Rice and vegetable growers with small, wet or terraced plots still spray from a knapsack, because a tractor sinks or cannot turn. They need an electric crop-spraying multicopter that one person can fill, fly and rinse at the field's edge. It flies low over the crop, lands on rough ground and works in mist, rain and pesticide. Some mixtures are suspensions that block fine holes, and droplet size must be adjustable without changing parts.

It is a middle-priced working tool. The maker is a small metalworking shop with no equipment for carbon laminate. Tooling money covers one hard mould at most.

| Need | Target or limit |
|---|---|
| Yearly volume | 200 |
| Liquid carried | 5 kg (5 litres) |
| Flight at full load | 9 min, with a fifth of the charge left |
| Greatest lift | at least 1.7 times full weight |
| One rotor fails, full load | controlled landing |
| Radio lost | flies home and lands |
| Mass with battery, tank empty | 11.5 kg at most |
| Size over everything, for the truck bed | 2.1 m wide, 0.65 m high at most |
| Touch-down with full tank | 1 m/s, no lasting bend |
| Clearance under the belly | at least 50 mm |
| Sprayed strip | about 3 m from 2 m height |
| Flow to each side, banked 10° | within 5 % of level flow |
| Filling spout already in use | 28 mm across |
| Chargers already in use | 22.2 V packs |
| Refill and battery change | no tools |

**Design reasoning**

**What the load asks**

An estimated 10.25 kg craft with 5 kg of liquid weighs 150 N. The hard cases are hovering full, losing a rotor, and landing full at 1 m/s.

**1. Eight rotors, so that one can fail**

Six rotors are cheaper. For the same 280 N of total lift each would need 47 N; with one dead and its opposite idle, four give 187 N, or 1.25 times the weight, but any change of heading then also pitches the craft. Eight of 35 N leave seven, which steer both separately. If a long arm's rotor fails, the three others that turn its way can give 35 + 35 + 22.7 N in balance, and the four short arms' rotors match them: 185 N, or 1.24 times. I take eight for the control, not for more lift.

**2. Four long arms and four short ones**

Eight equal arms with the same 63 mm between propeller tips would reach 647 mm. The craft would be narrower, but its legs would hang far out. I put four motors at 700 mm and four at 475 mm. The short arms carry the legs on a shorter lever; two opposite long arms carry the spray heads 1,400 mm apart. With 432 mm propellers the width is 1,832 mm.

**3. Hover power and the rotor drive**

- Each rotor lifts 18.7 N in hover. Ideal power is 18.7 N × 7.2 m/s = 135 W, or 1,080 W for eight. At an assumed 55 % overall efficiency that is 1.96 kW, or 2.0 kW with the discs' 17 W.
- A 22.2 V, 16 Ah pack holds 355 Wh. It is 0.25 kg lighter, but four fifths of it would last only 8.8 min. I take 18 Ah, or 400 Wh: 320 Wh at 2.0 kW last 9.6 min. At the same density that pack fills 1.02 litres; at 200 × 76 × 68 mm its straps pass 5.8 mm below the canopy. The stiffer frame and heavier feet may add 0.7 kg at most: that takes 2.12 kW and leaves 9.1 min.
- At an estimated 4,400 rpm a propeller needs about 0.45 N m. The 340 rpm/V motor is rated at 0.56 and peaks at 0.9. Full thrust needs about 0.84 N m, or 30 A, from a 40 A controller.
- Direct drive needs no gearbox. The 35 N of thrust passes through the shaft's head and clip into a 696 ball bearing, about 7 % of the usual static rating for that size.

**4. Arms that spring the landing**

Sprung legs would add sliding parts that fill with mud. The short arms bend instead.

- A 25 × 1 mm tube, held at 158 mm and loaded at 475 mm, gives 37 N/mm. A quarter of 15.25 kg at 1 m/s loads it with 415 N.
- The splayed leg's foot stands at 494 mm, so at the clamp's face that is 415 N × 332 mm / 435 mm³ = 317 MPa. Alloy 6061 would yield, so these four arms are 7075, at about 500 MPa yield.
- The outer root clamp takes 415 × 390 / 54 = 3.0 kN. If its two M3 screws carry it alone, each sees 1.5 kN, or about 300 MPa before preload. A2-70 stainless yields at 450 MPa and button heads bear less, so their size and tightening have to be worked out.
- Long arms are 6061. Their weakest place is the tail arm's hole for the antenna lead, at 208 mm. Full thrust puts 35 N × 492 mm = 17 N m on the roughly 260 mm³ left there: 65 MPa before any notch effect. A hole can triple that to 195 MPa, below the 276 MPa yield; fatigue there is still to be calculated.

Two 2 mm aluminium plates, 36 mm apart, hold every arm in two clamps. Screws through the saddles clock the tubes. The root clamps close from below, so the arms stay fast with the top plate off.

**5. A tank that hangs on the centreline**

Side tanks would drain unevenly and tilt the craft. One HDPE tank hangs by an M90 neck in an acetal collar, so the load shrinks on the middle axis. A screw in the collar stops it turning. Its filler, 32 mm in the bore, sits on the shoulder, so it is filled in place. It comes off only for cleaning, with the craft on a stand.

**6. Spinning discs instead of pressure nozzles**

At 0.28 L/min and 2 bar a nozzle needs a hole of about 0.65 mm, and its droplet size follows the pressure. A spinning disc sets droplet size by speed, and its feed orifice can be 1.2 mm, behind an 80-mesh strainer.

- **Disc:** throwing 0.28 L/min from a 25 mm radius at 16,000 rpm takes 0.005 N m. The motor is rated at 0.03, which leaves room for air drag.
- **Evenness:** a 10° bank lifts one head 243 mm above the other, or 0.024 bar. Half of that against the orifice's 0.17 bar shifts each flow by about 3.5 %.
- **Pump:** emptying 5 L in 9 min takes 0.56 L/min. A 1.5 L/min, 2 bar diaphragm pump primes itself, which it must, as it sits above the liquid. It is rated at 0.012 N m at 3,500 rpm, or 4.4 W; 0.56 L/min at 0.5 bar needs 0.5 W.

**7. Liquid below, electricity above**

- Pump, meter, tee and their joints hang under the lower plate, where a leak drips clear.
- Each head's 6 × 4 mm hose runs in one length from the tee, through its arm, to the head.
- Phase wires run inside the arms and leave by grommets.
- A ring-shaped power board feeds eight controllers screwed to the lower plate, which takes their heat.
- The flight controls have their own 5 V supply. A fault on the spray side, or a lost radio, leaves the rotors running.
- The battery's plug sits outside a side panel and is the isolator. The antenna stands on a mast on the tail arm.

**Making 200 a year without laminate**

- Plates and clamps: laser-cut 6061; clamps are then drilled, and most are tapped. No hard tooling.
- Arms and legs: sawn tube, drilled; the hose slots are milled.
- Motor bases, caps and shafts, leg sockets, stems, feed bodies, discs and collar: turned from bar. Bearing seats are bored in line; shafts are hardened and ground.
- Side panels: ASA, from the one injection mould. Eight per craft make 1,600 a year. One of the eight is then routed for the battery plug.
- Canopy: vacuum-formed ASA, with its arches routed.
- Tank: rotationally moulded, its neck threaded in the lathe.
- Bought: stators, magnet rings, bearings, propellers, electronics other than the power board and the spray board, pump, meter, valves, hoses, filling funnel, feet and fasteners.

**Assembly and service**

1. Build the motors and clamp each on its arm with the wires drawn through.
2. On a stand, fit saddles, power board and controllers to the lower plate.
3. Lay in each arm and clamp it from below.
4. Hang the collar, pump and meter. Fit legs, heads and lamp, then thread the hoses.
5. Screw down the top plate; add electronics, panels and mast.
6. Fit the tank and its lock screw, then the battery and canopy.
7. Fit the propellers. The battery plug goes in last.

For a battery change, pull the plug, undo four captive thumb screws and open two straps. An arm draws out once its clamps, clocking screw, wiring and any hose with its grommet are free.

**Check against the brief**

| Target | Verdict |
|---|---|
| 200 a year | not shown: the panels take the one hard mould, but the tank's rotational mould is metal too; both must be priced against the tooling money |
| 5 kg of liquid | tank sized for 5 L below the filler; to be tested by filling |
| 9 min | 9.6 min calculated at constant full weight, or 9.1 min if frame and feet use up their 0.7 kg; to be tested |
| Lift 1.7 times | 1.9 by calculation, or 1.8 with the 0.7 kg, for two seconds in twenty only; to be tested |
| Rotor failure | to be tested |
| Radio lost | to be tested |
| 11.5 kg | to be weighed: by estimate 10.25 kg, and 10.95 kg if frame and feet use up their 0.7 kg |
| 2.1 × 0.65 m | met, 1.83 × 0.564 m |
| 1 m/s landing | to be tested; arms at 317 of 500 MPa on four legs, but about 466 if two opposite legs take it all on rough ground, too near yield: the short arms need a thicker wall |
| 50 mm clearance | met, 67 mm at rest, about 1 mm less with a full tank |
| 3 m strip | to be tested |
| 5 % flow | 3.5 % calculated; valve scatter to be tested |
| 28 mm spout | missed with a long straight spout: the 32 mm bore takes it, but the flow meter hangs in line about 45 mm outside the lip, and an arm runs overhead. A filling hose with a funnel must come with each craft; it isn't modelled yet, its fit to be tested |
| 22.2 V chargers | met: 6S pack, 22.2 V |
| No tools | met: cap, plug, thumb screws and straps open by hand |
| Middle price | not costed; due before release |
| Mist, rain, pesticide | not shown: rotor bearings need seals and boards a coating, neither in the model yet; then a spray test |

**Weak spots**

- A 10 cm drop lands at 1.4 m/s. Shared by four legs that is 565 N each, or about 430 MPa in the short arms; tilted, so that one leg lands first, it may bend an arm for good. The thicker wall must be sized for this too.
- The arms do not fold, but 1.83 m fits the truck bed.
- Liquid below the strainer's windows stays in the tank, which comes off only with a key and a stand. Rinsing at the field's edge needs a drain.

**A fuse and two resonances that could bring it down**

- An estimated frame resonance at 103 Hz lies beside full rotor speed, 105 Hz. The frame must be stiffened until a tap test finds it well above that; where has to be worked out, and it adds mass.
- The legs' estimated 58 Hz lies below hover speed with a full tank, but an empty craft hovers at about 60 Hz. Heavier feet must bring the legs well below that, by test.
- All eight rotor motors at their 32 A peak draw 256 A through a 175 A fuse, which allows that only for seconds. If it blows, the craft falls. So a current sensor sits on the power board, and the flight controller allows more than 160 A for only two seconds in any twenty, then cuts back lift. At worst that heats the fuse like a steady 172 A, though fuses are usually held to 75 %, here 131 A: the limit must fall or the fuse grow. 160 A still lifts about 1.47 times the full weight. The limit is to be tested with the fuse.

The model that follows lacks the stiffer frame with thicker short arms, the heavier feet, the bearing seals, the boards' coating and the tank's drain. All hold up its release, as do the sizing of the root clamps' screws, the choice and test of fuse and current limit, the filling hose with its test, and the costing.

design.py (build123d, millimetres) builds the pieces and their assembly, and ends with product, the parts list, where each made piece names the folder of its shop programs. Its other words: bodies: what moves as one, the first standing still; joins: how the copies of a body hold; joints: a tree, each at 0 in the pose drawn; cables: drawn only; order: each copy with the way it comes from, and how far; show: about six seconds of the product at work; carries: the load of its use; yearly: how many are made in a year; spec: the ratings, loads, sizes and flows of such a product; drives: what moves each axis; tools: tool points with their payload; balances: it walks, flies, swims or balances. Part 1 of 3:

FILE: design.py
"""Eight-rotor crop sprayer: four long and four short arms, a 5 litre tank and two spinning-disc spray heads."""
import math

from build123d import *


# Layout. Heights called ..._Z count from the plane of the arms' axes.
ARM_HEIGHT = 380  # that plane above the floor
ARMS = 8
SECTOR = 360 / ARMS
LONG_REACH, SHORT_REACH = 700, 475  # middle to motor
SPRAY_ARMS, TAIL_ARM, LEG_ARMS = (0, 4), 6, (1, 3, 5, 7)  # counted from +x, anticlockwise
REAR_BAY, LEAD_BAY = 1, 2  # the bays after these arms hold the pump and the battery's socket, and pass the pump's lead
PROP_ANGLES = (10, 35, 20, 150, 25, 165, 40, 5)

# Metric screws, by diameter: ISO 261 pitch, tap drill, ISO 273 clearance hole
PITCH = {2.5: 0.45, 3: 0.5, 4: 0.7, 5: 0.8}
TAP_DRILL = {3: 2.5, 4: 3.3, 5: 4.2}
CLEAR = {2.5: 2.9, 3: 3.4, 4: 4.5}
CLINCH_HOLE = 4.2  # for M3 self-clinching nuts and standoffs
BOARD_T, BOARD_HOLE, BOARD_POST = 1.6, 3.2, 6  # a board's thickness, its screws' holes, its standoffs' length

PLATE_R, PLATE_T, PLATE_GAP = 166, 2, 36
INNER_Z = PLATE_GAP / 2
OUTER_Z = INNER_Z + PLATE_T
RIM_POST_R = 157  # standoffs between the arms
CORE_POST = 30  # x and y of the four standoffs that carry the collar
WINDOW_R, WINDOW_L, WINDOW_W = 116, 60, 22  # over each speed controller's plugs
HATCH = (150, 44)  # under the battery, to reach the disc controllers and the power module
OVAL, LOOM_OVAL_Y = (34, 16), -53  # the thin leads' way through the top plate
MAIN_OVAL, MAIN_Y = (64, 26), 62  # the main leads' way, which passes their socket too
BUSH_D, BUSH_BORE, BUSH_L, BUSH_LIP = 10, 8.4, 4, 1  # cable bush
LEAD_HOLE, WET_HOLE = (70.5, -1.3), (157, -20)  # for the spray board's supply, from its direction; for the leads of pump and meter, in their bay
SEEP_R, SEEP_D = 60, 4  # drains under the power board

TUBE_D, TUBE_WALL = 25, 1
TUBE_START, TUBE_TIP = 96, 36  # inner end from the middle, outer end beyond the motor
ROOT_CLAMPS = (104, 158)
TIP_CLAMP = 30  # to each side of the motor
CLAMP_W, CLAMP_T, CLAMP_GAP, CLAMP_SCREW, CLAMP_EDGE = 40, 8, 1, 16.5, 1
SCALLOP_X, SCALLOP_R, SCALLOP_DEEP = 8.5, 5, 2.5  # lightening in a clamp's back
CLOCK_HOLE, CLOCK_HEAD_ROOM = 3.2, 6.5  # an M3 screw through a saddle enters this hole, and clocks the tube
GROMMET_HOLE, GROMMET_BORE, GROMMET_D, GROMMET_LIP, GROMMET_SLEEVE = 12, 8, 16, 1.5, 6
HOSE_SLOT, FLOOR_SLOT_R, ARM_SLOT_R = (20, GROMMET_HOLE), 127, 138  # a hose slants up through the lower plate and into its arm
PLUG_HEAD, PLUG_DEEP = 4, 13  # the plug in an arm's end
RUBBER_GRIP = 0.4  # by which a soft plug or bush is larger than its hole
MOUNT_L, MOUNT_D, MOUNT_CORNER, MOUNT_EYE = 70, 56, 3, 12  # motor plate and foot plate
FOOT_PLATE_T, FLANGE_D, FLANGE_T, FLANGE_CIRCLE = 4, 38, 7, 31  # shared by leg socket, stem and lamp
FLANGE_Z = -INNER_Z - FOOT_PLATE_T

# Rotor motor 5212; heights from the base's underside
MOTOR_D, MOTOR_H = 59, 31
BASE_D, BASE_T, MOTOR_CIRCLE = 54, 4.5, 32
VENT_R, VENT_D = 17.5, 10  # air, water and the leads pass here
COLUMN_D, COLUMN_H, COLUMN_BORE, STEP_D, STEP_H = 20, 24, 13, 23, 9
RECESS_D, RECESS_H = 22, 2.5  # room for the clip
BEARING_BORE, BEARING_D, BEARING_W, BEARING_INNER, BEARING_OUTER = 6, 15, 5, 8.9, 9.4  # 696
BALL_CIRCLE, BALL_D, BALL_PLAY = 10.5, 2.4, 0.02
BEARING_SEAT, JOURNAL = 14.99, 5.99  # M6 and g5: the outer rings are pressed in, and the shaft slides through the inner ones
STATOR_D, STACK, TEETH, YOKE_D, COIL_OVER = 52, 12, 24, 34, 2.4
TOOTH_W, SHOE_T, SLOT_MOUTH, COIL_W, COIL_END = 2.7, 1, 1.6, 4.5, 0.5  # a coil has seven turns, and stops short of yoke and shoe; the phases are in delta
YOKE_T, SPOKES, SPOKE_W = 2, 6, 1.5  # the yoke is a rim on spokes
RING_BORE, RING_FROM, RING_TO, MAGNETS, MAGNET_T, MAGNET_W = 56.6, 7, 27, 22, 2, 5
CAP_FROM, CAP_RIM, CAP_SEAT_D, CAP_BOSS_D, CAP_VENT_R, CAP_VENT_D, CAP_VENTS = 24.5, 28, 24, 8.5, 19.5, 11, 6
SHAFT_END, SHAFT_PRESS, SHAFT_HEAD_D, SHAFT_HEAD_H, PILOT_D, PILOT_H = 0.3, 0.02, 7.2, 1.6, 4, 6
CAP_BORE, HEAD_ROOM_D, PILOT_ROOT = 6.1, 7.5, 0.5  # the journal passes the cap's bore; the recess for the shaft's head; the pilot's foot
CLIP_GROOVE, CLIP_GROOVE_W, CLIP_D, CLIP_T = 4, 0.75, 9, 0.7  # DIN 6799
SHIM_D, SHIM_T = 8, 0.2  # under the lower bearing, picked to leave 0.05 of end float
CLIP_Z = RECESS_H - SHIM_T - CLIP_GROOVE_W
GLUE_GAP, LEAD_IN = 0.04, 0.3

# Propeller 17 x 5.8 inch; blade stations: radius, chord, thickness, angle
HUB_D, HUB_H, PROP_SCREWS, PROP_PLATE_D = 22, 7, 12, 20
BLADE = ((8, 12, 4.5, 2), (26, 21, 4.5, 13), (50, 37, 3.4, 19), (80, 42, 3, 16), (112, 38, 2.5, 12), (144, 32, 2.1, 9), (174, 25, 1.7, 8), (198, 18, 1.4, 7), (216, 9, 1, 6))

LEG_D, LEG_WALL, LEG_L, LEG_SPLAY = 22, 1, 331, 3
SOCKET_D, SOCKET_L, SOCKET_FLOOR, SOCKET_BORE, LEG_BOLT = 27, 38, 7, 22.2, 24
FOOT_D, FOOT_BULB, FOOT_ROUND = 32, 23, 9  # a rubber bulb, which cushions the landing and damps the leg
FOOT_SKIN, FOOT_SOLE, FOOT_DEEP, FOOT_BORE = 2, 20, 18, 21.4  # its sleeve is stretched over the tube

# Canopy and side panels: a sphere, a round shoulder and a flat top
BODY_R, SHOULDER_R, TOP_Z, RIM_Z = 176, 60, 103, 15
CANOPY_SKIN, PANEL_SKIN, CANOPY_WASHER_T, PANEL_WASHER_T = 3, 2, 1.5, 0.8
ARCH_R, ARCH_Z = 56, 32
PANEL_INSET, PANEL_TOP_Z, PANEL_TOP_R, PANEL_SEAM, NOTCH_D = 5, 93, 131, 1, 27
LIP_T, LIP_W, LIP_R, TAB_W, TAB_Y, TAB_R, TAB_PLAY = 2, 20, 150, 10, 32, 156, 0.5
PANEL_DRAFT = 0.6  # of lip and tabs
SEAL_FROM_Z, SEAL_TO_Z = 89.5, 92.5  # 3 mm tape, drawn as squeezed to 2
POST_X, POST_Y, POST_FLATS, POST_THREAD = 56, 72, 8, 10
THUMB_D, THUMB_H, THUMB_WAIST_D, THUMB_WAIST, THUMB_THREAD = 16, 3.5, 3, 11, 5  # the canopy's captive thumb screws
RETAINER = (5.5, THUMB_WAIST_D - 0.1, 0.4)  # pushed over a screw's thread, it grips the waist lightly and keeps screw and washer in the canopy
POST_ROOM, POST_MOUTH = THUMB_WAIST - CANOPY_WASHER_T - CANOPY_SKIN, 6.5  # a loosened screw's thread hangs in this bore; its funnel
POST_L = TOP_Z - CANOPY_SKIN - OUTER_Z

# Tank and collar
TANK_FLOOR, TANK_W, TANK_CORNER = 67, 170, 54
TANK_DEPTH, TANK_WALL = 190, 4  # 5 litres stand below the filler
HEEL_H, HEEL_W, HEEL_R, SOLE_R = 36, 22, 30, 9
SCOOP_UP, SCOOP_ARC, SCOOP_R, SCOOP_BLEND = 6, 98, 170, 9
NECK_FOOT, NECK_BLEND, TANK_SLOPE, TANK_SHOULDER = 247, 4, 42, 28
NECK_D, NECK_PITCH, NECK_THREAD, NECK_PLAY, NECK_EDGE = 90, 3, 17, 0.5, 1  # M90 x 3, cut under size because the tank swells and grows with heat
COLLAR_D, COLLAR_H, COLLAR_DEEP, COLLAR_EDGE = 106, 44, 23, 1.5
RELIEF_D, RELIEF_W, MOUTH_DEEP, MOUTH_FUNNEL, STUD_L = 92, 6, 5, 3, 12
LOCK_AT, LOCK_DEEP, LOCK_SEAT_D, LOCK_SEAT_DEEP = 135, 33, 4.5, 2.2  # a screw through the collar enters a seat in the neck, so that the tank can't turn; hole and seat are each timed to their thread
FILLER_SLANT, FILLER_RISE, FILLER_PAD_D, FILLER_PAD_ROUND, FILLER_PAD_DEEP = 33, 1.5, 54, 6, 12  # a flat on the rear shoulder, down the slope from the neck
FILLER_HOLE, FILLER_BORE, FILLER_FLANGE_D, FILLER_FLANGE_T = 36, 32, 48, 3
FILLER_D, FILLER_PITCH, FILLER_THREAD, FILLER_H = 38, 3, 9, 20  # 38 mm canister thread
LID_D, LID_T, LID_SEAL_T, LID_SQUEEZE = 44, 2, 2, 0.3
GASKET_D, GASKET_BORE, GASKET_T, GASKET_SQUEEZE = 92.2, 78, 3, 0.4  # 55 Shore A, so that two hands squeeze it
ROOF_T = COLLAR_H - COLLAR_DEEP
TANK_H = ARM_HEIGHT - OUTER_Z - ROOF_T - GASKET_T + GASKET_SQUEEZE - TANK_FLOOR
BREATHER_Y, BREATHER_DEEP, PORT_DEEP, WATERWAY = 28, 9, 11.5, 2.5

# Liquid: 6 x 4 hose on barbs. Pump, meter, tee and every joint hang in the open under the lower plate, behind the collar.
HOSE_D, HOSE_BORE, HOSE_BEND, BARB_D, BARB_L, NIPPLE_L, NIPPLE_HEX, NIPPLE_H = 6, 4, 18, 4.6, 12, 10, 8, 4  # barbs and M5 nipples
OUTLET_R, OUTLET_DEEP = 15, 8  # the dip hose's port under the collar's roof, and the cross bore that leads from it to the pump
PUMP_R, PUMP_HEAD, PUMP_MOTOR_D, PUMP_MOTOR_L, PUMP_OUTLET_X = 86, (30, 36, 30), 27, 32, 25
PUMP_FOOT, PUMP_FOOT_X, PUMP_SCREW_Y = (12, 58, 3), 7, 23.5
PUMP_Z = -OUTER_Z - PUMP_FOOT[2] - PUMP_HEAD[2] / 2
METER_X, METER_Y, METER_D, METER_L, TEE_X, TEE_HUB = -14, 116, 19, 18, -54, 8
BAND_T, BAND_W, BAND_EAR, BAND_GRIP = 1.5, 10, 4.5, 0.2  # P-clips
SUCTION_Z, METER_Z, RUN_Z = -OUTER_Z - OUTLET_DEEP, -OUTER_Z - BAND_T - METER_D / 2, -OUTER_Z - BAND_T - HOSE_D / 2
RUN_X, RUN_CLIP_Y, CROSS_Y, CROSS_Z = 92, 34, 68, -36  # the hoses' runs to their arms; the right one crosses under the suction hose
RISE_R, RISE_ANGLE, RISE_Z, LANE_FROM = 122, 40, -6, 190  # their slant into the arms
STRAINER_D, STRAINER_H, STRAINER_FLOOR = 18, 22, 81
HOSE_LANE, LOOP_OUT, LOOP_BEND = (-6, -3), 62, 21  # y and z inside an arm; the loop beyond the motor

# Spray head; heights from the plane of the arms
STEM_D, STEM_BORE, STEM_Z, STEM_FLOOR = 25, 22.5, -80, 3
SPIN_MOTOR_D, SPIN_MOTOR_L, SPIN_BOSS_D, SPIN_SCREW_Y, SPINDLE_D, SPINDLE_END_Z = 22, 40, 8, 8.5, 5, -125
HEAD_D, HEAD_TOP_D, HEAD_TOP_Z, HEAD_Z, HEAD_ROUND = 48, 31, -77, -102, 8
INLET_Z, INLET_ANGLE, INLET_SPOT, INLET_SINK = -84, 30, 10, 1
ORIFICE_D = 1.2  # meters each disc: 0.17 bar at 0.28 l/min, so that 10 degrees of bank shift only 3 % of the flow
SLINGER_D, SLINGER_Z, THROAT_D, THROAT_Z, CHAMBER_D, SLEEVE_D, SLEEVE_Z = 10, -86, 5.6, -90, 8, 11, -107
SLINGER_RING = (4.8, 1.5)  # O-ring on the spindle, which throws creeping liquid off to the drain
HEAD_SCREW_Z, HEAD_SCREW_BORE, DRAIN_D = -98, 5, 2
DISC_D, DISC_RIM_Z, DISC_RIM_T, DISC_FLOOR_Z, DISC_FLOOR_D = 50, -105, 1.5, -110, 15
DISC_CONE_Z, DISC_HUB_D, DISC_HUB_Z, DISC_BORE = -115, 13, -118, 4
GROOVES, GROOVE_D, GROOVE_DEEP, GROOVE_FROM = 24, 1.5, 0.4, 10
DRIVE_PIN_D, DRIVE_PIN_L, DRIVE_PIN_Z, DRIVE_HOLE, DRIVE_SLOT = 1.5, 8, -111.2, 1.55, (9, 1.6, 2.2)  # the pin slides in the spindle, and the disc keeps it there
DISC_WASHER_T = 0.8  # ISO 7089, between the spindle's shoulder and the disc
INLET_R = HEAD_TOP_D / 2 + (HEAD_TOP_Z - INLET_Z) * math.tan(math.radians(INLET_ANGLE))

# Antenna, aerial and lamp
MAST_R, MAST_D, MAST_L, MAST_HOLE, MAST_LEAD_R = 232, 6, 140, 6.1, 208
MAST_FOOT_T, MAST_BOSS_D, MAST_FOOT_H, MAST_FOOT_DEEP = 4, 14, 26, 18
SEAT_D, SEAT_T, SEAT_H, SEAT_DEEP, SET_SCREW_IN = 44, 3, 15, 11, 6
PUCK_D, PUCK_H = 60, 14
MAST_Z = INNER_Z + MAST_FOOT_H - MAST_FOOT_DEEP
SEAT_Z = MAST_Z + MAST_L - SEAT_DEEP
AERIAL_R, AERIAL_AT, AERIAL_D, AERIAL_L, AERIAL_TILT = 158, 164, 13, 34, 25
SMA_D, SMA_PITCH, SMA_L, SMA_HOLE = 6.35, 0.706, 8, 6.5  # SMA bulkhead socket, 1/4-36 UNS
LAMP_D, LAMP_H = 38, 13

# Electrics
BATTERY, BATTERY_PAD, MAT_T, PAD_HOLE = (200, 76, 68), (176, 74, 3), 2, 9
STRAP_X, STRAP_W, STRAP_T, STRAP_SLOT = 50, 20, 1.2, (23, 3)
BATTERY_Z = OUTER_Z + BATTERY_PAD[2] + MAT_T
MAIN_BODY, MAIN_L, MAIN_POLE, MAIN_SCREW, MAIN_FLANGE_T, MAIN_PLUG_L, MAIN_NOSE = (38, 18), 36, 9, 24.5, 5, 24, 9  # QS10 connector
HOLDER, HOLDER_R, HOLDER_THREAD, MAIN_MOUTH_R = (62, 26, 8), 145, 7, 170  # the socket looks out through the rear panel, where a hand pulls the plug
MAIN_Z = OUTER_Z + HOLDER[1] / 2
MAIN_LEAD_Z, MAIN_LEAD_Y, MAIN_PLAY, LEAD_NOTCH_R, LEAD_NOTCH_CORNER = 83, 4.5, 1, 151, 5  # the pack's leads leave by a notch in that panel
RING_D, RING_HOLE, RING_SCREW_R = 164, 96, 74  # power board
MAIN_PAD_X, MAIN_PAD_HOLE, XT_PIN_HOLE = 7.5, 5.3, 2.7
RING_Z = BOARD_POST - OUTER_Z
SHUNT_R, SHUNT = 56, (8, 15, 1.5)  # the current sensor, on the power board beside the main leads
XT, XT_POLE, XT_PLUG_L, XT_NOSE, XT_PIN_R = (17, 15.6, 8.2), 3.6, 11, 7, 66.5  # XT60 connector
PLUG_GRIP = 0.04  # by which a plug's nose is tight in its socket
SIGNAL_AT, LOOM_Y, DISC_PLUG, AUX_R, MODULE_AT = (75, -15), -56, (58, -3), 70, 315  # sockets on the power board
ESC_R, ESC, ESC_SCREW_X, ESC_LEAD_Y = 136, (46, 24, 13), 17, 12  # across its bay, so that its leads have slack
DISC_ESC_X, DISC_ESC, MODULE_Y, MODULE = 22, (26, 14, 6), -20, (30, 16, 8)
BULLET_D, BULLET_NOSE, BULLET_SLEEVE, BULLET_H, BULLET_PITCH = 3.5, 6, 4.6, 6, 6  # a plug on each phase wire, which passes bush and grommet
SPRAY_BOARD, SPRAY_BOARD_R, SPRAY_BOARD_AT, SPRAY_SCREWS = (46, 66), 131, 135, (38, 56)
SPRAY_PLUGS = {"supply": (-18.5, 14), "meter": (-18.5, -14), "pump": (0, -28.5), "link": (0, 28.5)}
SPRAY_BOARD_Z = INNER_Z + BOARD_POST
PILOT_Y, AUTOPILOT, DAMPER, RADIO_X, RADIO = -131, (54, 38, 15), (46, 26, 4), -132, (24, 40, 11)
PHASE_D, POWER_D, MAIN_D, LEAD_D, SIGNAL_D, LOOM_D = 3, 3.6, 8, 3, 2, 3.5  # wires, over their insulation

ON_FLOOR = (Align.CENTER, Align.CENTER, Align.MIN)
HANGING = (Align.CENTER, Align.CENTER, Align.MAX)


def sin(angle):
    return math.sin(math.radians(angle))


def cos(angle):
    return math.cos(math.radians(angle))


def tan(angle):
    return math.tan(math.radians(angle))


def turned(x, y, angle):
    """The point x, y turned about the middle."""
    return x * cos(angle) - y * sin(angle), x * sin(angle) + y * cos(angle)


def square(x, y):
    return [(x, y), (-x, y), (-x, -y), (x, -y)]


def circle_of(diameter, count, start=0):
    return [turned(diameter / 2, 0, start + 360 * k / count) for k in range(count)]


def reach(arm):
    return SHORT_REACH if arm % 2 else LONG_REACH


def in_bay(bay, x, y, *z):
    """A point given from the direction of that bay."""
    return (*turned(x, y, SECTOR * (bay + 0.5)), *z)


def facing(origin, direction):
    """A place whose z points along direction."""
    return Plane(origin, z_dir=direction).location


def outline(points, rounds=()):
    """A half section in the XZ plane, to revolve; rounds: (corner, radius)."""
    with BuildSketch(Plane.XZ) as section:
        with BuildLine():
            Polyline(*points, close=True)
        make_face()
        for corner, radius in rounds:
            fillet(section.vertices().sort_by_distance((*corner, 0))[0], radius)
    return section.sketch


def oval(width, longer, z=0):
    """A circle at that height, or a slot that is so much longer along x."""
    with BuildSketch(Plane.XY.offset(z)) as face:
        SlotOverall(width + longer, width) if longer else Circle(width / 2)
    return face.sketch


def tapped_hole(d, depth):
    """A blind thread down from each current location, drilled three pitches deeper."""
    Cylinder(d / 2, depth, align=HANGING, mode=Mode.SUBTRACT)
    Cylinder(TAP_DRILL[d] / 2, depth + 3 * PITCH[d], align=HANGING, mode=Mode.SUBTRACT)


# Hole patterns
ROOT_HOLES = [turned(r, y, SECTOR * k) for k in range(ARMS) for r in ROOT_CLAMPS for y in (CLAMP_SCREW, -CLAMP_SCREW)]
CLOCK_HOLES, SADDLE_HOLES = (circle_of(2 * r, ARMS) for r in ROOT_CLAMPS)
ESC_HOLES = [in_bay(k, ESC_R, y) for k in range(ARMS) for y in (ESC_SCREW_X, -ESC_SCREW_X)]
RIM_HOLES = circle_of(2 * RIM_POST_R, ARMS, SECTOR / 2)
CORE_HOLES = square(CORE_POST, CORE_POST)
POST_HOLES = square(POST_X, POST_Y)
TIP_HOLES = square(TIP_CLAMP, CLAMP_SCREW)
MOTOR_HOLES = circle_of(MOTOR_CIRCLE, 4, 45)
FLANGE_HOLES = circle_of(FLANGE_CIRCLE, 4, 45)
PROP_HOLES = circle_of(PROP_SCREWS, 2, 90)
RING_HOLES = circle_of(2 * RING_SCREW_R, 4)
SPRAY_HOLES = square(SPRAY_SCREWS[0] / 2, SPRAY_SCREWS[1] / 2)
SPRAY_POSTS = [turned(SPRAY_BOARD_R + x, y, SPRAY_BOARD_AT) for x, y in SPRAY_HOLES]
PUMP_HOLES = [in_bay(REAR_BAY, PUMP_R + PUMP_FOOT_X, y) for y in (PUMP_SCREW_Y, -PUMP_SCREW_Y)]
BAND_HOLES = [(METER_X, METER_Y + METER_D / 2 + BAND_T + BAND_EAR), *[(side * (RUN_X - HOSE_D / 2 - BAND_T - BAND_EAR), RUN_CLIP_Y) for side in (1, -1)]]
MAIN_HOLES = circle_of(2 * MAIN_SCREW, 2)
HOLDER_HOLES = [in_bay(REAR_BAY, HOLDER_R + HOLDER[2] / 2, y) for y in (MAIN_SCREW, -MAIN_SCREW)]
MAIN_PADS = [(x, MAIN_Y) for x in (MAIN_PAD_X, -MAIN_PAD_X)]  # plus, minus
XT_PINS = [turned(XT_PIN_R, y, SECTOR * (k + 0.5)) for k in range(ARMS) for y in (XT_POLE, -XT_POLE)]
SPIN_HOLES = [(0, SPIN_SCREW_Y), (0, -SPIN_SCREW_Y)]
AERIAL_HOLE = turned(AERIAL_R, 0, AERIAL_AT)
WET_BUSH = in_bay(LEAD_BAY, *WET_HOLE)
BUSH_HOLES = [turned(*LEAD_HOLE, SPRAY_BOARD_AT), AERIAL_HOLE, WET_BUSH]
FLOOR_SLOTS = circle_of(2 * FLOOR_SLOT_R, 2)
OUTLET = in_bay(REAR_BAY, OUTLET_R, 0)


# ---------------------------------------------------------------- frame

def make_lower_plate():
    with BuildPart() as plate:
        with BuildSketch():
            Circle(PLATE_R)
            for holes, d in ((ROOT_HOLES + RIM_HOLES + CLOCK_HOLES + SADDLE_HOLES + ESC_HOLES, CLEAR[3]), (CORE_HOLES, CLEAR[4]), (RING_HOLES + PUMP_HOLES + BAND_HOLES, CLINCH_HOLE),
                             (circle_of(2 * SEEP_R, 4, SECTOR), SEEP_D), ([WET_BUSH], BUSH_D), ([AERIAL_HOLE], SMA_HOLE)):
                with Locations(*holes):
                    Circle(d / 2, mode=Mode.SUBTRACT)
            with Locations(*FLOOR_SLOTS):
                SlotOverall(*HOSE_SLOT, mode=Mode.SUBTRACT)
        extrude(amount=PLATE_T)
    return plate.part


def make_top_plate():
    with BuildPart() as plate:
        with BuildSketch():
            Circle(PLATE_R)
            for holes, d in ((ROOT_HOLES + RIM_HOLES + HOLDER_HOLES, CLEAR[3]), (CORE_HOLES + POST_HOLES, CLEAR[4]), (SPRAY_POSTS, CLINCH_HOLE), (BUSH_HOLES, BUSH_D)):
                with Locations(*holes):
                    Circle(d / 2, mode=Mode.SUBTRACT)
            SlotOverall(*HATCH, mode=Mode.SUBTRACT)
            with PolarLocations(WINDOW_R, ARMS, SECTOR / 2):
                SlotOverall(WINDOW_L, WINDOW_W, mode=Mode.SUBTRACT)
            for y, size in ((LOOM_OVAL_Y, OVAL), (MAIN_Y, MAIN_OVAL)):
                with Locations((0, y)):
                    SlotOverall(*size, mode=Mode.SUBTRACT)
            with Locations(*square(STRAP_X, (BATTERY[1] + STRAP_T) / 2)):
                SlotOverall(*STRAP_SLOT, mode=Mode.SUBTRACT)
        extrude(amount=PLATE_T)
    return plate.part


def arm_length(span):
    return span + TUBE_TIP - TUBE_START


def arm_holes(span, tail=False):
    """Holes through one wall: distance from the tube's inner end, top (1) or bottom (-1), diameter."""
    holes = [(ROOT_CLAMPS[0], -1, CLOCK_HOLE), (span - TIP_CLAMP, -1, CLOCK_HOLE), (span - VENT_R, 1, GROMMET_HOLE)]
    if span == LONG_REACH:
        holes.append((span, -1, GROMMET_HOLE))
    if tail:
        holes.append((MAST_LEAD_R, 1, GROMMET_HOLE))
    return [(r - TUBE_START, side, d) for r, side, d in holes]


def arm_tube(span, tail=False):
    with BuildPart() as tube:
        with BuildSketch(Plane.YZ):
            Circle(TUBE_D / 2)
            Circle(TUBE_D / 2 - TUBE_WALL, mode=Mode.SUBTRACT)
        extrude(amount=arm_length(span))
        for x, side, d in arm_holes(span, tail):
            with Locations((x, 0, side * TUBE_D / 2)):
                Cylinder(d / 2, TUBE_D, mode=Mode.SUBTRACT)
    return tube.part


def make_long_arm():
    """A spray arm takes its hose in by the slot; in the nose arm the slot is a drain."""
    with BuildPart() as tube:
        add(arm_tube(LONG_REACH))
        with BuildSketch(), Locations((ARM_SLOT_R - TUBE_START, 0)):
            SlotOverall(*HOSE_SLOT)
        extrude(amount=-TUBE_D, mode=Mode.SUBTRACT)
    return tube.part


def make_tail_arm():
    return arm_tube(LONG_REACH, tail=True)


def make_short_arm():
    return arm_tube(SHORT_REACH)


def clamp_half(screw_hole, saddle):
    """Half of a tube clamp, the tube along z; the halves stand CLAMP_GAP apart, so that the screws squeeze. A saddle is tapped in the middle."""
    with BuildPart() as half:
        with BuildSketch() as section:
            with Locations((0, CLAMP_GAP / 2)):
                Rectangle(CLAMP_W, INNER_Z - CLAMP_GAP / 2, align=(Align.CENTER, Align.MIN))
            fillet(section.vertices(), CLAMP_EDGE)
            Circle(TUBE_D / 2, mode=Mode.SUBTRACT)
            with Locations(*[(x, INNER_Z + SCALLOP_R - SCALLOP_DEEP) for x in (SCALLOP_X, -SCALLOP_X)]):
                Circle(SCALLOP_R, mode=Mode.SUBTRACT)
        extrude(amount=CLAMP_T)
        with Locations(*[facing((x, INNER_Z, CLAMP_T / 2), (0, 1, 0)) for x in (CLAMP_SCREW, -CLAMP_SCREW)]):
            Hole(screw_hole / 2)
        if saddle:
            with Locations(facing((0, INNER_Z, CLAMP_T / 2), (0, 1, 0))):
                Hole(3 / 2)
    return half.part


def make_clamp_saddle():
    return clamp_half(3, saddle=True)


def make_clamp_cap():
    return clamp_half(CLEAR[3], saddle=False)


def make_root_saddle():
    """The root clamps are drawn shut from below, so that the arms stay fast while the top plate is off."""
    return clamp_half(CLEAR[3], saddle=True)


def make_root_cap():
    return clamp_half(3, saddle=False)


def make_motor_plate():
    with BuildPart() as plate:
        with BuildSketch():
            RectangleRounded(MOUNT_L, CLAMP_W + 2, MOUNT_CORNER)
            Circle(MOUNT_D / 2)
            Circle(MOUNT_EYE / 2, mode=Mode.SUBTRACT)
            with PolarLocations(VENT_R, 4):
                Circle(VENT_D / 2, mode=Mode.SUBTRACT)
            with Locations(*TIP_HOLES, *MOTOR_HOLES):
                Circle(CLEAR[3] / 2, mode=Mode.SUBTRACT)
        extrude(amount=PLATE_T)
    return plate.part


def make_foot_plate():
    with BuildPart() as plate:
        with BuildSketch():
            RectangleRounded(MOUNT_L, CLAMP_W + 2, MOUNT_CORNER)
            Circle(BUSH_D / 2, mode=Mode.SUBTRACT)
            with Locations(*TIP_HOLES, *FLANGE_HOLES):
                Circle(CLEAR[3] / 2, mode=Mode.SUBTRACT)
            with GridLocations(2 * TIP_CLAMP + CLOCK_HEAD_ROOM, 0, 2, 1):  # notches for the clocking screw's head, either way round
                SlotCenterToCenter(CLOCK_HEAD_ROOM, CLOCK_HEAD_ROOM, mode=Mode.SUBTRACT)
        extrude(amount=FOOT_PLATE_T)
    return plate.part


SOCKET_FACE = Rot(0, LEG_SPLAY, 0)  # the slanted face that splays the leg


def make_leg_socket():
    """Its closed floor keeps rain and wash water out of the leg"""
    with BuildPart() as socket:
        revolve(outline([(0, 2), (FLANGE_D / 2, 2), (FLANGE_D / 2, -FLANGE_T), (SOCKET_D / 2, -FLANGE_T), (SOCKET_D / 2, 0.5 - SOCKET_L), (SOCKET_D / 2 - 0.5, -SOCKET_L),
                         (SOCKET_BORE / 2 + 0.5, -SOCKET_L), (SOCKET_BORE / 2, 0.5 - SOCKET_L), (SOCKET_BORE / 2, -SOCKET_FLOOR), (0, -SOCKET_FLOOR)]), Axis.Z)
        split(bisect_by=Plane(SOCKET_FACE), keep=Keep.BOTTOM)
        with Locations(*[SOCKET_FACE * Pos(*at) for at in FLANGE_HOLES]):
            Hole(3 / 2, FLANGE_T + 2)
        with Locations(facing((0, 0, -LEG_BOLT), (0, 1, 0))):
            Hole(CLEAR[4] / 2)
    return socket.part


def make_leg():
    with BuildPart() as leg:
        with BuildSketch():
            Circle(LEG_D / 2)
            Circle(LEG_D / 2 - LEG_WALL, mode=Mode.SUBTRACT)
        extrude(amount=-LEG_L)
        with Locations(facing((0, 0, SOCKET_FLOOR - LEG_BOLT), (0, 1, 0))):
            Hole(CLEAR[4] / 2)
    return leg.part


def make_foot():
    bulb, sleeve_r, top = FOOT_D / 2, LEG_D / 2 + FOOT_SKIN, FOOT_SOLE + FOOT_DEEP
    with BuildPart() as foot:
        revolve(outline([(0, 0), (bulb, 0), (bulb, FOOT_BULB), (sleeve_r, FOOT_BULB + 2 * (bulb - sleeve_r)), (sleeve_r, top), (FOOT_BORE / 2, top), (FOOT_BORE / 2, FOOT_SOLE), (0, FOOT_SOLE)],
                        [((bulb, 0), FOOT_ROUND), ((bulb, FOOT_BULB), FOOT_ROUND)]), Axis.Z)
    return foot.part


def tube_plug(bore):
    """Ribbed plug for a 25 x 1 tube, whose end lies on z = 0; bore: for a hose."""
    with BuildPart() as plug:
        Cylinder(TUBE_D / 2, PLUG_HEAD, align=ON_FLOOR)
        fillet(plug.edges().group_by(Axis.Z)[-1], 1.6)
        Cylinder(TUBE_D / 2 - TUBE_WALL - 1, PLUG_DEEP, align=HANGING)
        with Locations(*[(0, 0, -PLUG_DEEP * k / 4) for k in (1, 2, 3)]):
            Cylinder(TUBE_D / 2 - TUBE_WALL + RUBBER_GRIP / 2, 1)
        Cylinder(TUBE_D / 2 - TUBE_WALL - 2.5, PLUG_DEEP, align=HANGING, mode=Mode.SUBTRACT)
        if bore:
            Hole(bore / 2)
    return plug.part


def make_end_plug():
    return tube_plug(0)


def make_hose_bush():
    return tube_plug(HOSE_D)


def tube_grommet(longer):
    """As it lies in the top of an arm, whose axis is x; longer: by which its hole is longer than wide."""
    with BuildPart() as grommet:
        with BuildSketch(Plane.YZ):
            Circle(TUBE_D / 2 + GROMMET_LIP)
            Circle(TUBE_D / 2, mode=Mode.SUBTRACT)
            Circle(TUBE_D / 2 - TUBE_WALL)
            Circle(TUBE_D / 2 - TUBE_WALL - GROMMET_LIP, mode=Mode.SUBTRACT)
        extrude(amount=GROMMET_D, both=True)
        extrude(oval(GROMMET_D, longer), TUBE_D, mode=Mode.INTERSECT)
        extrude(oval(GROMMET_HOLE, longer, TUBE_D / 2 - 3.5), 4)
        Cylinder(TUBE_D / 2 - TUBE_WALL - GROMMET_LIP, 2 * GROMMET_D, rotation=(0, 90, 0), mode=Mode.SUBTRACT)
        extrude(oval(GROMMET_BORE, longer), TUBE_D, mode=Mode.SUBTRACT)
    return grommet.part


def make_grommet():
    return tube_grommet(0)


def make_hose_grommet():
    return tube_grommet(HOSE_SLOT[0] - HOSE_SLOT[1])


def make_lead_grommet():
    """Its sleeve closes round the antenna's lead, against rain."""
    foot, top = TUBE_D / 2, TUBE_D / 2 + GROMMET_SLEEVE
    with BuildPart() as grommet:
        add(tube_grommet(0))
        revolve(outline([(GROMMET_BORE / 2 + 0.5, foot), (GROMMET_HOLE / 2 - 0.5, foot), (LEAD_D / 2 + 1, top), (LEAD_D / 2, top), (LEAD_D / 2, top - 1)]), Axis.Z)
    return grommet.part


def make_cable_bush():
    """Its lip lies on z = 0."""
    with BuildPart() as bush:
        Cylinder(BUSH_D / 2 + BUSH_LIP, BUSH_LIP, align=ON_FLOOR)
        Cylinder((BUSH_D + RUBBER_GRIP) / 2, BUSH_L, align=HANGING)
        Hole(BUSH_BORE / 2)
    return bush.part


def plate_grommet(length, width):
    """For a slot in a plate that lies on z = 0."""
    with BuildPart() as grommet:
        with BuildSketch(Plane.XY.offset(-BUSH_LIP)):
            SlotOverall(length + 2 * BUSH_LIP, width + 2 * BUSH_LIP)
            SlotOverall(length - 2 * BUSH_LIP, width - 2 * BUSH_LIP, mode=Mode.SUBTRACT)
        extrude(amount=PLATE_T + 2 * BUSH_LIP)
        with BuildSketch():
            SlotOverall(2 * length, 2 * width)
            SlotOverall(length, width, mode=Mode.SUBTRACT)
        extrude(amount=PLATE_T, mode=Mode.SUBTRACT)
    return grommet.part


def make_oval_grommet():
    return plate_grommet(*OVAL)


def make_main_grommet():
    return plate_grommet(*MAIN_OVAL)


def make_floor_grommet():
    return plate_grommet(*HOSE_SLOT)


# ---------------------------------------------------------------- cover

def dome(inset):
    """Half section of all that lies inset or more inside the canopy's outer face."""
    side, shoulder = BODY_R - inset, SHOULDER_R - inset
    centre_z = TOP_Z - SHOULDER_R
    centre_r = math.sqrt((BODY_R - SHOULDER_R) ** 2 - centre_z ** 2)
    blend = math.degrees(math.atan2(centre_z, centre_r))
    with BuildSketch(Plane.XZ) as section:
        with BuildLine():
            flank = CenterArc((0, 0), side, -blend, 2 * blend)
            crown = CenterArc((centre_r, centre_z), shoulder, blend, 90 - blend)
            Polyline(crown @ 1, (0, TOP_Z - inset), (0, (flank @ 0).Y), flank @ 0)
        make_face()
    return section.sketch


def between(low, high):
    """A band of the XZ plane."""
    return outline([(0, low), (2 * BODY_R, low), (2 * BODY_R, high), (0, high)])


def make_canopy():
    with BuildPart() as canopy:
        revolve((dome(0) - dome(CANOPY_SKIN)) & between(RIM_Z, TOP_Z + 1), Axis.Z)
        with Locations(*[facing((*at, ARCH_Z), (*at, 0)) for at in circle_of(BODY_R * 1.4, ARMS, SECTOR / 2)]):
            Cylinder(ARCH_R, BODY_R / 2, align=ON_FLOOR, mode=Mode.SUBTRACT)
        with Locations(*POST_HOLES):
            Hole(CLEAR[4] / 2)
    return canopy.part


PANEL_BOTTOM_Z = -OUTER_Z - LIP_T


def panel_ledge(tip, low, width, y):
    """A tongue that reaches in from a panel's wall, thinner and narrower toward its tip."""
    rise = (BODY_R - tip) * tan(PANEL_DRAFT)
    with BuildPart() as ledge:
        for x, grow in ((tip, 0), (BODY_R, rise)):
            with BuildSketch(Plane.YZ.offset(x)), Locations((y, low + LIP_T / 2)):
                Rectangle(width + 2 * grow, LIP_T + 2 * (grow - rise))
        loft()
        revolve(dome(PANEL_INSET + PANEL_SKIN / 2), Axis.Z, mode=Mode.INTERSECT)
    return ledge.part


def make_side_panel():
    """Faces +x. Its lip is screwed under the lower plate, and two tabs lie over the top plate."""
    with BuildPart() as panel:
        band = outline([(0, PANEL_BOTTOM_Z - 1), (BODY_R, PANEL_BOTTOM_Z - 1), *[(r, PANEL_TOP_Z + (r - PANEL_TOP_R) * tan(3 * PANEL_DRAFT)) for r in (BODY_R, 0)]])
        wall = (dome(PANEL_INSET) - dome(PANEL_INSET + PANEL_SKIN)) & band
        revolve(wall.rotate(Axis.Z, -SECTOR), Axis.Z, 2 * SECTOR)
        for side in (1, -1):
            arm = Rot(0, 0, side * SECTOR / 2)
            split(bisect_by=Plane(arm * facing((0, -side * PANEL_SEAM / 2, 0), (0, side, 0))), keep=Keep.BOTTOM)
            with Locations(arm * facing((BODY_R, 0, 0), (1, 0, 0))):
                Hole(NOTCH_D / 2)
            add(panel_ledge(TAB_R, OUTER_Z + TAB_PLAY, TAB_W, side * TAB_Y))
        add(panel_ledge(LIP_R, PANEL_BOTTOM_Z, LIP_W, 0))
        with BuildSketch(Plane.XY.offset(PANEL_BOTTOM_Z)):  # the screw's slot, which opens toward the lip's tip
            with Locations((RIM_POST_R, 0)):
                Circle(CLEAR[3] / 2)
            Polygon(*[(x, side * (CLEAR[3] / 2 + (RIM_POST_R - x) * tan(2 * PANEL_DRAFT))) for x, side in ((RIM_POST_R, -1), (RIM_POST_R, 1), (LIP_R - 1, 1), (LIP_R - 1, -1))], align=None)
        extrude(amount=2 * LIP_T, both=True, mode=Mode.SUBTRACT)
    return panel.part


PLUG_SLOT = tuple(size + 2 * MAIN_PLAY for size in MAIN_BODY)
LEAD_NOTCH_W = 2 * MAIN_LEAD_Y + MAIN_D + 2 * MAIN_PLAY


def make_plug_panel():
    """A side panel with an opening for the battery's socket, and a notch into which the pack's leads are laid"""
    with BuildPart() as panel:
        add(make_side_panel())
        with BuildSketch(Plane.YZ), Locations((0, MAIN_Z)):
            SlotOverall(*PLUG_SLOT)
        extrude(amount=BODY_R, mode=Mode.SUBTRACT)
        with BuildSketch(Plane.XY.offset(TOP_Z)):
            RectangleRounded(LEAD_NOTCH_R, LEAD_NOTCH_W, LEAD_NOTCH_CORNER, align=(Align.MIN, Align.CENTER))
        extrude(amount=MAIN_Z - TOP_Z, mode=Mode.SUBTRACT)
    return panel.part


def make_canopy_seal():
    with BuildPart() as seal:
        revolve((dome(CANOPY_SKIN) - dome(PANEL_INSET)) & between(SEAL_FROM_Z, SEAL_TO_Z), Axis.Z)
    return seal.part


def make_canopy_post():
    with BuildPart() as post:
        with BuildSketch():
            RegularPolygon(POST_FLATS / 2, 6, major_radius=False)
        extrude(amount=POST_L)
        with Locations(Rot(180, 0, 0)):
            tapped_hole(4, POST_THREAD)
        with Locations((0, 0, POST_L)):
            tapped_hole(4, POST_ROOM + POST_THREAD)
            CounterSinkHole(CLEAR[4] / 2, POST_MOUTH / 2, POST_ROOM, 90)
    return post.part


# ---------------------------------------------------------------- rotor drive

def make_motor_base():
    seat, column = BEARING_SEAT / 2, COLUMN_D / 2 - GLUE_GAP / 2
    with BuildPart() as base:
        revolve(outline([(RECESS_D / 2, 0), (BASE_D / 2 - LEAD_IN, 0), (BASE_D / 2, LEAD_IN), (BASE_D / 2, BASE_T - 1), (BASE_D / 2 - 1, BASE_T), (STEP_D / 2, BASE_T), (STEP_D / 2, STEP_H),
                         (column, STEP_H), (column, COLUMN_H - LEAD_IN), (column - LEAD_IN, COLUMN_H), (seat + LEAD_IN, COLUMN_H), (seat, COLUMN_H - LEAD_IN),
                         (seat, COLUMN_H - BEARING_W), (COLUMN_BORE / 2, COLUMN_H - BEARING_W), (COLUMN_BORE / 2, RECESS_H + BEARING_W), (seat, RECESS_H + BEARING_W),
                         (seat, RECESS_H + LEAD_IN), (seat + LEAD_IN, RECESS_H), (RECESS_D / 2, RECESS_H)]), Axis.Z)
        with PolarLocations(VENT_R, 4):
            Hole(VENT_D / 2)
        with Locations(*MOTOR_HOLES):
            Hole(3 / 2)
    return base.part


def make_stator():
    tooth = (STATOR_D - YOKE_D) / 2
    with BuildPart() as stator:
        with BuildSketch():
            Circle(STATOR_D / 2)
            Circle(STATOR_D / 2 - SHOE_T, mode=Mode.SUBTRACT)
            with PolarLocations(STATOR_D / 2, TEETH, 180 / TEETH):
                Rectangle(4 * SHOE_T, SLOT_MOUTH, mode=Mode.SUBTRACT)  # slot openings
            with PolarLocations((YOKE_D + tooth - SHOE_T) / 2, TEETH):
                Rectangle(tooth, TOOTH_W)  # teeth
            Circle(YOKE_D / 2)
            Circle(YOKE_D / 2 - YOKE_T, mode=Mode.SUBTRACT)
            with PolarLocations(YOKE_D / 4, SPOKES):
                Rectangle(YOKE_D / 2 - YOKE_T, SPOKE_W)  # spokes
            Circle(STEP_D / 2)  # the hub, which stands on the base's step
            Circle(COLUMN_D / 2, mode=Mode.SUBTRACT)
        extrude(amount=STACK)
        with BuildSketch(*[Plane(Rot(0, 0, 360 * k / TEETH) * Plane.YZ.offset(YOKE_D / 2 + COIL_END).location) for k in range(TEETH)]), Locations((0, STACK / 2)):
            SlotOverall(STACK + 2 * COIL_OVER, COIL_W, rotation=90)  # coils
        extrude(amount=tooth - SHOE_T - 2 * COIL_END)
    return stator.part


def make_magnet_ring():
    with BuildPart() as ring:
        with BuildSketch(Plane.XY.offset(RING_FROM)):
            Circle(MOTOR_D / 2)
            Circle(RING_BORE / 2, mode=Mode.SUBTRACT)
        extrude(amount=RING_TO - RING_FROM)
        with BuildSketch(Plane.XY.offset(STEP_H)), PolarLocations((RING_BORE - MAGNET_T) / 2, MAGNETS):
            Rectangle(MAGNET_T, MAGNET_W)
        extrude(amount=STACK)
    return ring.part


def make_motor_cap():
    """With shaft and magnet ring it makes the bell, which is balanced to G6.3 with dabs of epoxy"""
    spigot, bore, head = RING_BORE / 2 - GLUE_GAP / 2, CAP_BORE / 2, HEAD_ROOM_D / 2
    with BuildPart() as cap:
        revolve(outline([(bore, COLUMN_H), (CAP_BOSS_D / 2, COLUMN_H), (CAP_BOSS_D / 2, CAP_FROM), (spigot - LEAD_IN, CAP_FROM), (spigot, CAP_FROM + LEAD_IN), (spigot, RING_TO),
                         (MOTOR_D / 2, RING_TO), (MOTOR_D / 2, CAP_RIM), (CAP_SEAT_D / 2, MOTOR_H), (head, MOTOR_H), (head, MOTOR_H - SHAFT_HEAD_H), (bore, MOTOR_H - SHAFT_HEAD_H)]), Axis.Z)
        with Locations(*circle_of(2 * CAP_VENT_R, CAP_VENTS)):
            Cylinder(CAP_VENT_D / 2, MOTOR_H, align=ON_FLOOR, mode=Mode.SUBTRACT)
        with Locations(*PROP_HOLES):
            Cylinder(3 / 2, MOTOR_H, align=ON_FLOOR, mode=Mode.SUBTRACT)
    return cap.part


def make_motor_shaft():
    journal, press, pilot, groove_top = JOURNAL / 2, (CAP_BORE + SHAFT_PRESS) / 2, PILOT_D / 2 - 0.02, CLIP_Z + CLIP_GROOVE_W
    with BuildPart() as shaft:
        revolve(outline([(0, SHAFT_END), (journal - LEAD_IN, SHAFT_END), (journal, SHAFT_END + LEAD_IN), (journal, CLIP_Z), (CLIP_GROOVE / 2, CLIP_Z), (CLIP_GROOVE / 2, groove_top),
                         (journal, groove_top), (journal, COLUMN_H), (press, COLUMN_H + LEAD_IN), (press, MOTOR_H - SHAFT_HEAD_H), (SHAFT_HEAD_D / 2, MOTOR_H - SHAFT_HEAD_H),
                         (SHAFT_HEAD_D / 2, MOTOR_H - PILOT_ROOT), (pilot, MOTOR_H - PILOT_ROOT), (pilot, MOTOR_H + PILOT_H - LEAD_IN), (pilot - LEAD_IN, MOTOR_H + PILOT_H), (0, MOTOR_H + PILOT_H)],
                        [((pilot, MOTOR_H - PILOT_ROOT), PILOT_ROOT)]), Axis.Z)
    return shaft.part


def propeller(hand):
    """hand 1 turns anticlockwise, seen from above."""
    with BuildPart() as blade:
        for radius, chord, thickness, angle in BLADE:
            with BuildSketch(Plane.YZ.offset(radius)):
                with BuildLine():
                    for rise in (0.7, -0.3):  # the cambered back, and the face
                        ThreePointArc(*[Vector(turned(x, y, hand * angle)) + (0, HUB_H / 2) for x, y in ((-chord / 2, 0), (0, rise * thickness), (chord / 2, 0))])
                make_face()
        loft()
    with BuildPart() as prop:
        Cylinder(HUB_D / 2, HUB_H, align=ON_FLOOR, rotation=(0, 0, 90))
        with PolarLocations(0, 2):
            add(blade.part)
        Hole(PILOT_D / 2)
        with Locations(*PROP_HOLES):
            Hole(3.2 / 2)
    return prop.part


def make_propeller_ccw():
    return propeller(1)


def make_propeller_cw():
    return propeller(-1)


def make_propeller_plate():
    with BuildPart() as plate:
        with BuildSketch():
            Circle(PROP_PLATE_D / 2)
            with Locations(*PROP_HOLES):
                Circle(CLEAR[3] / 2, mode=Mode.SUBTRACT)
        extrude(amount=PLATE_T)
    return plate.part


# ---------------------------------------------------------------- tank

FILLER = facing((0, NECK_D / 2 + FILLER_SLANT * sin(TANK_SLOPE), NECK_FOOT - FILLER_SLANT * cos(TANK_SLOPE)), (0, cos(TANK_SLOPE), sin(TANK_SLOPE))) * Pos(0, 0, FILLER_RISE)  # on the tank's flat
LOCK = Rot(0, 0, LOCK_AT) * facing((COLLAR_D / 2, 0, -LOCK_DEEP), (1, 0, 0))  # on the collar
LOCK_SEAT = Pos(0, 0, ARM_HEIGHT - OUTER_Z - TANK_FLOOR) * LOCK * Pos(0, 0, (NECK_D - COLLAR_D) / 2)  # on the tank


def tank_body(inset, top):
    """All that lies inset or more inside the tank's outer face, up to top on the neck."""
    lean = math.degrees(math.atan2(HEEL_W, HEEL_H))
    heel = HEEL_H - inset + inset * tan(lean / 2)
    neck, root = NECK_D / 2 - inset, NECK_FOOT - inset * tan(TANK_SLOPE / 2)
    hinge = Axis((0, 0, SCOOP_UP + SCOOP_ARC), (1, 0, 0))
    with BuildSketch(Plane.XZ) as scoop, Locations((0, SCOOP_UP - SCOOP_R)):
        Circle(SCOOP_R + inset)
    with BuildPart() as body:
        with BuildSketch(Plane.XY.offset(inset)):
            RectangleRounded(TANK_W - 2 * inset, TANK_DEPTH - 2 * inset, TANK_CORNER - inset)
        extrude(amount=top - inset)
        chamfer(body.edges().group_by(Axis.Z)[0], heel * tan(lean), heel, reference=body.faces().sort_by(Axis.Z)[0])
        fillet(body.edges().group_by(Axis.Z)[2], HEEL_R - inset)
        fillet(body.edges().group_by(Axis.Z)[0], SOLE_R - inset)
        revolve(outline([(0, -1), (TANK_W, -1), (TANK_W, root - (TANK_W - neck) / tan(TANK_SLOPE)), (neck, root), (neck, top + 1), (0, top + 1)],
                        [((neck, root), NECK_BLEND + inset)]), Axis.Z, mode=Mode.INTERSECT)
        shoulder = body.faces().filter_by(GeomType.CONE).sort_by(SortBy.AREA)[-1]
        fillet([edge for edge in shoulder.edges() if edge.bounding_box().max.Z < root - TANK_SHOULDER / 2], TANK_SHOULDER - inset)
        revolve(scoop.sketch.rotate(hinge, -90), hinge, 180, mode=Mode.SUBTRACT)  # the hollow between the two runners
        hollow = min(body.faces().filter_by(GeomType.TORUS), key=lambda face: face.distance_to((0, 0, SCOOP_UP + inset)))
        fillet(hollow.edges(), SCOOP_BLEND - inset)
        edge = FILLER_PAD_D / 2 - inset * tan(45 / 2)
        pad = outline([(0, -inset), (edge, -inset), (edge + FILLER_PAD_DEEP, -inset - FILLER_PAD_DEEP), (0, -inset - FILLER_PAD_DEEP)], [((edge, -inset), FILLER_PAD_ROUND - inset)])
        revolve(pad.moved(FILLER), Axis(FILLER))  # the filler's flat
    return body.part

def make_tank():
    with BuildPart() as tank:
        add(tank_body(0, TANK_H))
        add(tank_body(TANK_WALL, TANK_H + 1), mode=Mode.SUBTRACT)
        crest, foot = (NECK_D - NECK_PLAY) / 2, TANK_H - NECK_THREAD - 1
        revolve(outline([(crest - NECK_EDGE, TANK_H), (NECK_D, TANK_H), (NECK_D, foot), (crest, foot), (crest, TANK_H - NECK_EDGE)]), Axis.Z, mode=Mode.SUBTRACT)
        with Locations(FILLER):
            Hole(FILLER_HOLE / 2, 2 * TANK_WALL)
        with Locations(LOCK_SEAT):
            Hole(LOCK_SEAT_D / 2, LOCK_SEAT_DEEP)
    return tank.part


def make_filler_neck():
    """Its flange stands on z = 0."""
    pilot = FILLER_HOLE / 2 - 0.1
    with BuildPart() as neck:
        revolve(outline([(FILLER_BORE / 2, -TANK_WALL), (pilot - 0.5, -TANK_WALL), (pilot, 0.5 - TANK_WALL), (pilot, 0), (FILLER_FLANGE_D / 2, 0), (FILLER_FLANGE_D / 2, FILLER_FLANGE_T),
                         (FILLER_D / 2, FILLER_FLANGE_T), (FILLER_D / 2, FILLER_H), (FILLER_BORE / 2, FILLER_H)]), Axis.Z)
    return neck.part


LID_FLOOR = FILLER_H + LID_SEAL_T - LID_SQUEEZE


def make_filler_cap():
    with BuildPart() as lid:
        with BuildSketch(Plane.XY.offset(FILLER_H - FILLER_THREAD)):
            Circle(LID_D / 2)
            with PolarLocations(LID_D / 2 + 1, 18):
                Circle(2, mode=Mode.SUBTRACT)  # flutes for the fingers
        extrude(amount=LID_FLOOR + LID_T - FILLER_H + FILLER_THREAD)
        Cylinder(FILLER_D / 2, LID_FLOOR, align=ON_FLOOR, mode=Mode.SUBTRACT)
    return lid.part


def make_filler_seal():
    with BuildPart() as seal:
        with BuildSketch(Plane.XY.offset(LID_FLOOR - LID_SEAL_T)):
            Circle((FILLER_D + RUBBER_GRIP) / 2)
            Circle(FILLER_BORE / 2 - 1, mode=Mode.SUBTRACT)
        extrude(amount=LID_SEAL_T)
    return seal.part


BREATHER = facing((0, COLLAR_D / 2, -BREATHER_DEEP), (0, 1, 0))
SIDE_PORT = facing(in_bay(REAR_BAY, COLLAR_D / 2, 0, -OUTLET_DEEP), in_bay(REAR_BAY, 1, 0, 0))
DIP_PORT = facing((*OUTLET, -ROOF_T), (0, 0, -1))


def make_collar():
    """Hangs from z = 0."""
    with BuildPart() as collar:
        revolve(outline([(0, 0), (COLLAR_D / 2 - 0.5, 0), (COLLAR_D / 2, -0.5), (COLLAR_D / 2, COLLAR_EDGE - COLLAR_H), (COLLAR_D / 2 - COLLAR_EDGE, -COLLAR_H),
                         (RELIEF_D / 2 + MOUTH_FUNNEL, -COLLAR_H), (RELIEF_D / 2, MOUTH_FUNNEL - COLLAR_H), (RELIEF_D / 2, MOUTH_DEEP - COLLAR_H), (NECK_D / 2, MOUTH_DEEP - COLLAR_H),
                         (NECK_D / 2, -ROOF_T - RELIEF_W), (RELIEF_D / 2, -ROOF_T - RELIEF_W), (RELIEF_D / 2, -ROOF_T), (0, -ROOF_T)]), Axis.Z)
        with Locations(*CORE_HOLES):
            tapped_hole(4, STUD_L)
        with Locations(DIP_PORT, SIDE_PORT):
            tapped_hole(5, PORT_DEEP)
        with Locations(SIDE_PORT):
            Hole(TAP_DRILL[5] / 2, COLLAR_D / 2 - OUTLET_R)
        with Locations(LOCK):
            Hole(4 / 2, COLLAR_D - NECK_D)
        with Locations(BREATHER):
            tapped_hole(5, PORT_DEEP)
            Hole(WATERWAY / 2, COLLAR_D / 2 - BREATHER_Y + WATERWAY)
        with Locations((0, BREATHER_Y, -BREATHER_DEEP)):
            Cylinder(WATERWAY / 2, ROOF_T, align=HANGING, mode=Mode.SUBTRACT)
    return collar.part


def make_neck_gasket():
    with BuildPart() as gasket:
        with BuildSketch():
            Circle(GASKET_D / 2)
            Circle(GASKET_BORE / 2, mode=Mode.SUBTRACT)
        extrude(amount=GASKET_T)
    return gasket.part


# ---------------------------------------------------------------- pump, fittings and hoses

def barb():
    """A tail for 4 mm hose, up from z = 0."""
    with BuildPart() as tail:
        revolve(outline([(0, 0), (HOSE_BORE / 2, 0), (HOSE_BORE / 2, BARB_L * 0.6), (BARB_D / 2, BARB_L * 0.6), (HOSE_BORE / 2 - 0.2, BARB_L), (0, BARB_L)]), Axis.Z)
    return tail.part


def nipple(height):
    """An M5 thread under a hexagon that stands on z = 0."""
    with BuildPart() as body:
        with BuildSketch():
            RegularPolygon(NIPPLE_HEX / 2, 6, major_radius=False)
        extrude(amount=height)
        Cylinder(5 / 2, NIPPLE_L, align=HANGING)
    return body.part


def make_hose_nipple():
    with BuildPart() as fitting:
        add(nipple(NIPPLE_H))
        with Locations((0, 0, NIPPLE_H)):
            add(barb())
        Hole(WATERWAY / 2)
    return fitting.part


def make_drip_valve():
    with BuildPart() as valve:
        add(nipple(NIPPLE_H))
        Cylinder(NIPPLE_HEX / 2 - 0.2, 2 * NIPPLE_H, align=ON_FLOOR)
        with Locations((0, 0, 2 * NIPPLE_H)):
            add(barb())
        Hole(WATERWAY / 2)
    return valve.part


def make_breather():
    with BuildPart() as valve:
        add(nipple(NIPPLE_H))
        with Locations((0, 0, NIPPLE_H)):
            Cone(NIPPLE_HEX / 2 - 0.2, NIPPLE_HEX / 2 - 1, 2, align=ON_FLOOR)
        Hole(1.5 / 2)
    return valve.part


def make_hose_tee():
    ways = [Vector(1, 0, 0), Vector(-1, 0, 0), Vector(0, -1, 0)]
    with BuildPart() as tee:
        Box(TEE_HUB, TEE_HUB, TEE_HUB - 1)
        with Locations(*[facing(way * TEE_HUB / 2, way) for way in ways]):
            add(barb())
        Box(WATERWAY + 1, WATERWAY + 1, WATERWAY + 1, mode=Mode.SUBTRACT)
        with Locations(*[facing((0, 0, 0), way) for way in ways]):
            Cylinder(WATERWAY / 2, 2 * BARB_L, align=ON_FLOOR, mode=Mode.SUBTRACT)
    return tee.part


def make_flow_meter():
    """The liquid runs along z."""
    with BuildPart() as meter:
        Cylinder(METER_D / 2, METER_L)
        fillet(meter.edges().filter_by(GeomType.CIRCLE), 2)
        with Locations((0, 0, METER_L / 2), facing((0, 0, -METER_L / 2), (0, 0, -1))):
            add(barb())
        Hole(WATERWAY / 2)
    return meter.part


PUMP_ROTOR = [(0, 14), (4, 14), (4, 20), (1.2, 20), (1.2, 33), (9, 33), (9, 55), (1.2, 55), (1.2, 59), (0, 59)]  # eccentric, shaft and armature: radius, distance from the inlet's face
PUMP_ROOM = [(0, 13), (5, 13), (5, 21), (1.25, 21), (1.25, 32.8), (9.5, 32.8), (9.5, 55.2), (1.25, 55.2), (1.25, 60), (0, 60)]


ALONG_X = Rot(0, 90, 0)


def make_pump():
    """Diaphragm pump along x, hanging by its foot; the inlet is on x = 0, the outlet at the side."""
    length, width, height = PUMP_HEAD
    inlet, outlet = facing((0, 0, SUCTION_Z - PUMP_Z), (-1, 0, 0)), facing((PUMP_OUTLET_X, width / 2, METER_Z - PUMP_Z), (0, 1, 0))
    with BuildPart() as pump:
        with BuildSketch(Plane.YZ):
            RectangleRounded(width, height, 4)
        extrude(amount=length)
        with Locations(Pos(length, 0) * ALONG_X):
            Cylinder(PUMP_MOTOR_D / 2, PUMP_MOTOR_L, align=ON_FLOOR)
        with BuildSketch(Plane.XY.offset(height / 2)), Locations((PUMP_FOOT_X, 0)):
            RectangleRounded(*PUMP_FOOT[:2], 3)
            with GridLocations(0, 2 * PUMP_SCREW_Y, 1, 2):
                Circle(CLEAR[3] / 2, mode=Mode.SUBTRACT)
        extrude(amount=PUMP_FOOT[2])
        with Locations(inlet, outlet):
            add(barb())
        with Locations(Pos(4, 0) * ALONG_X):
            Cylinder(height / 2 - 2, 5, align=ON_FLOOR, mode=Mode.SUBTRACT)  # the diaphragm's chamber
        with Locations(inlet * Pos(0, 0, -5), outlet * Pos(0, 0, -width / 4)):
            Cylinder(WATERWAY / 2, 2 * BARB_L, align=ON_FLOOR, mode=Mode.SUBTRACT)
        with Locations(Pos(PUMP_OUTLET_X + 2, width / 4, METER_Z - PUMP_Z) * ALONG_X):
            Cylinder(WATERWAY / 2 + 0.2, PUMP_OUTLET_X - 5, align=HANGING, mode=Mode.SUBTRACT)  # from the chamber to the outlet
        revolve(outline(PUMP_ROOM).moved(ALONG_X), Axis.X, mode=Mode.SUBTRACT)
    return pump.part


def make_pump_rotor():
    with BuildPart() as rotor:
        revolve(outline(PUMP_ROTOR).moved(ALONG_X), Axis.X)
    return rotor.part
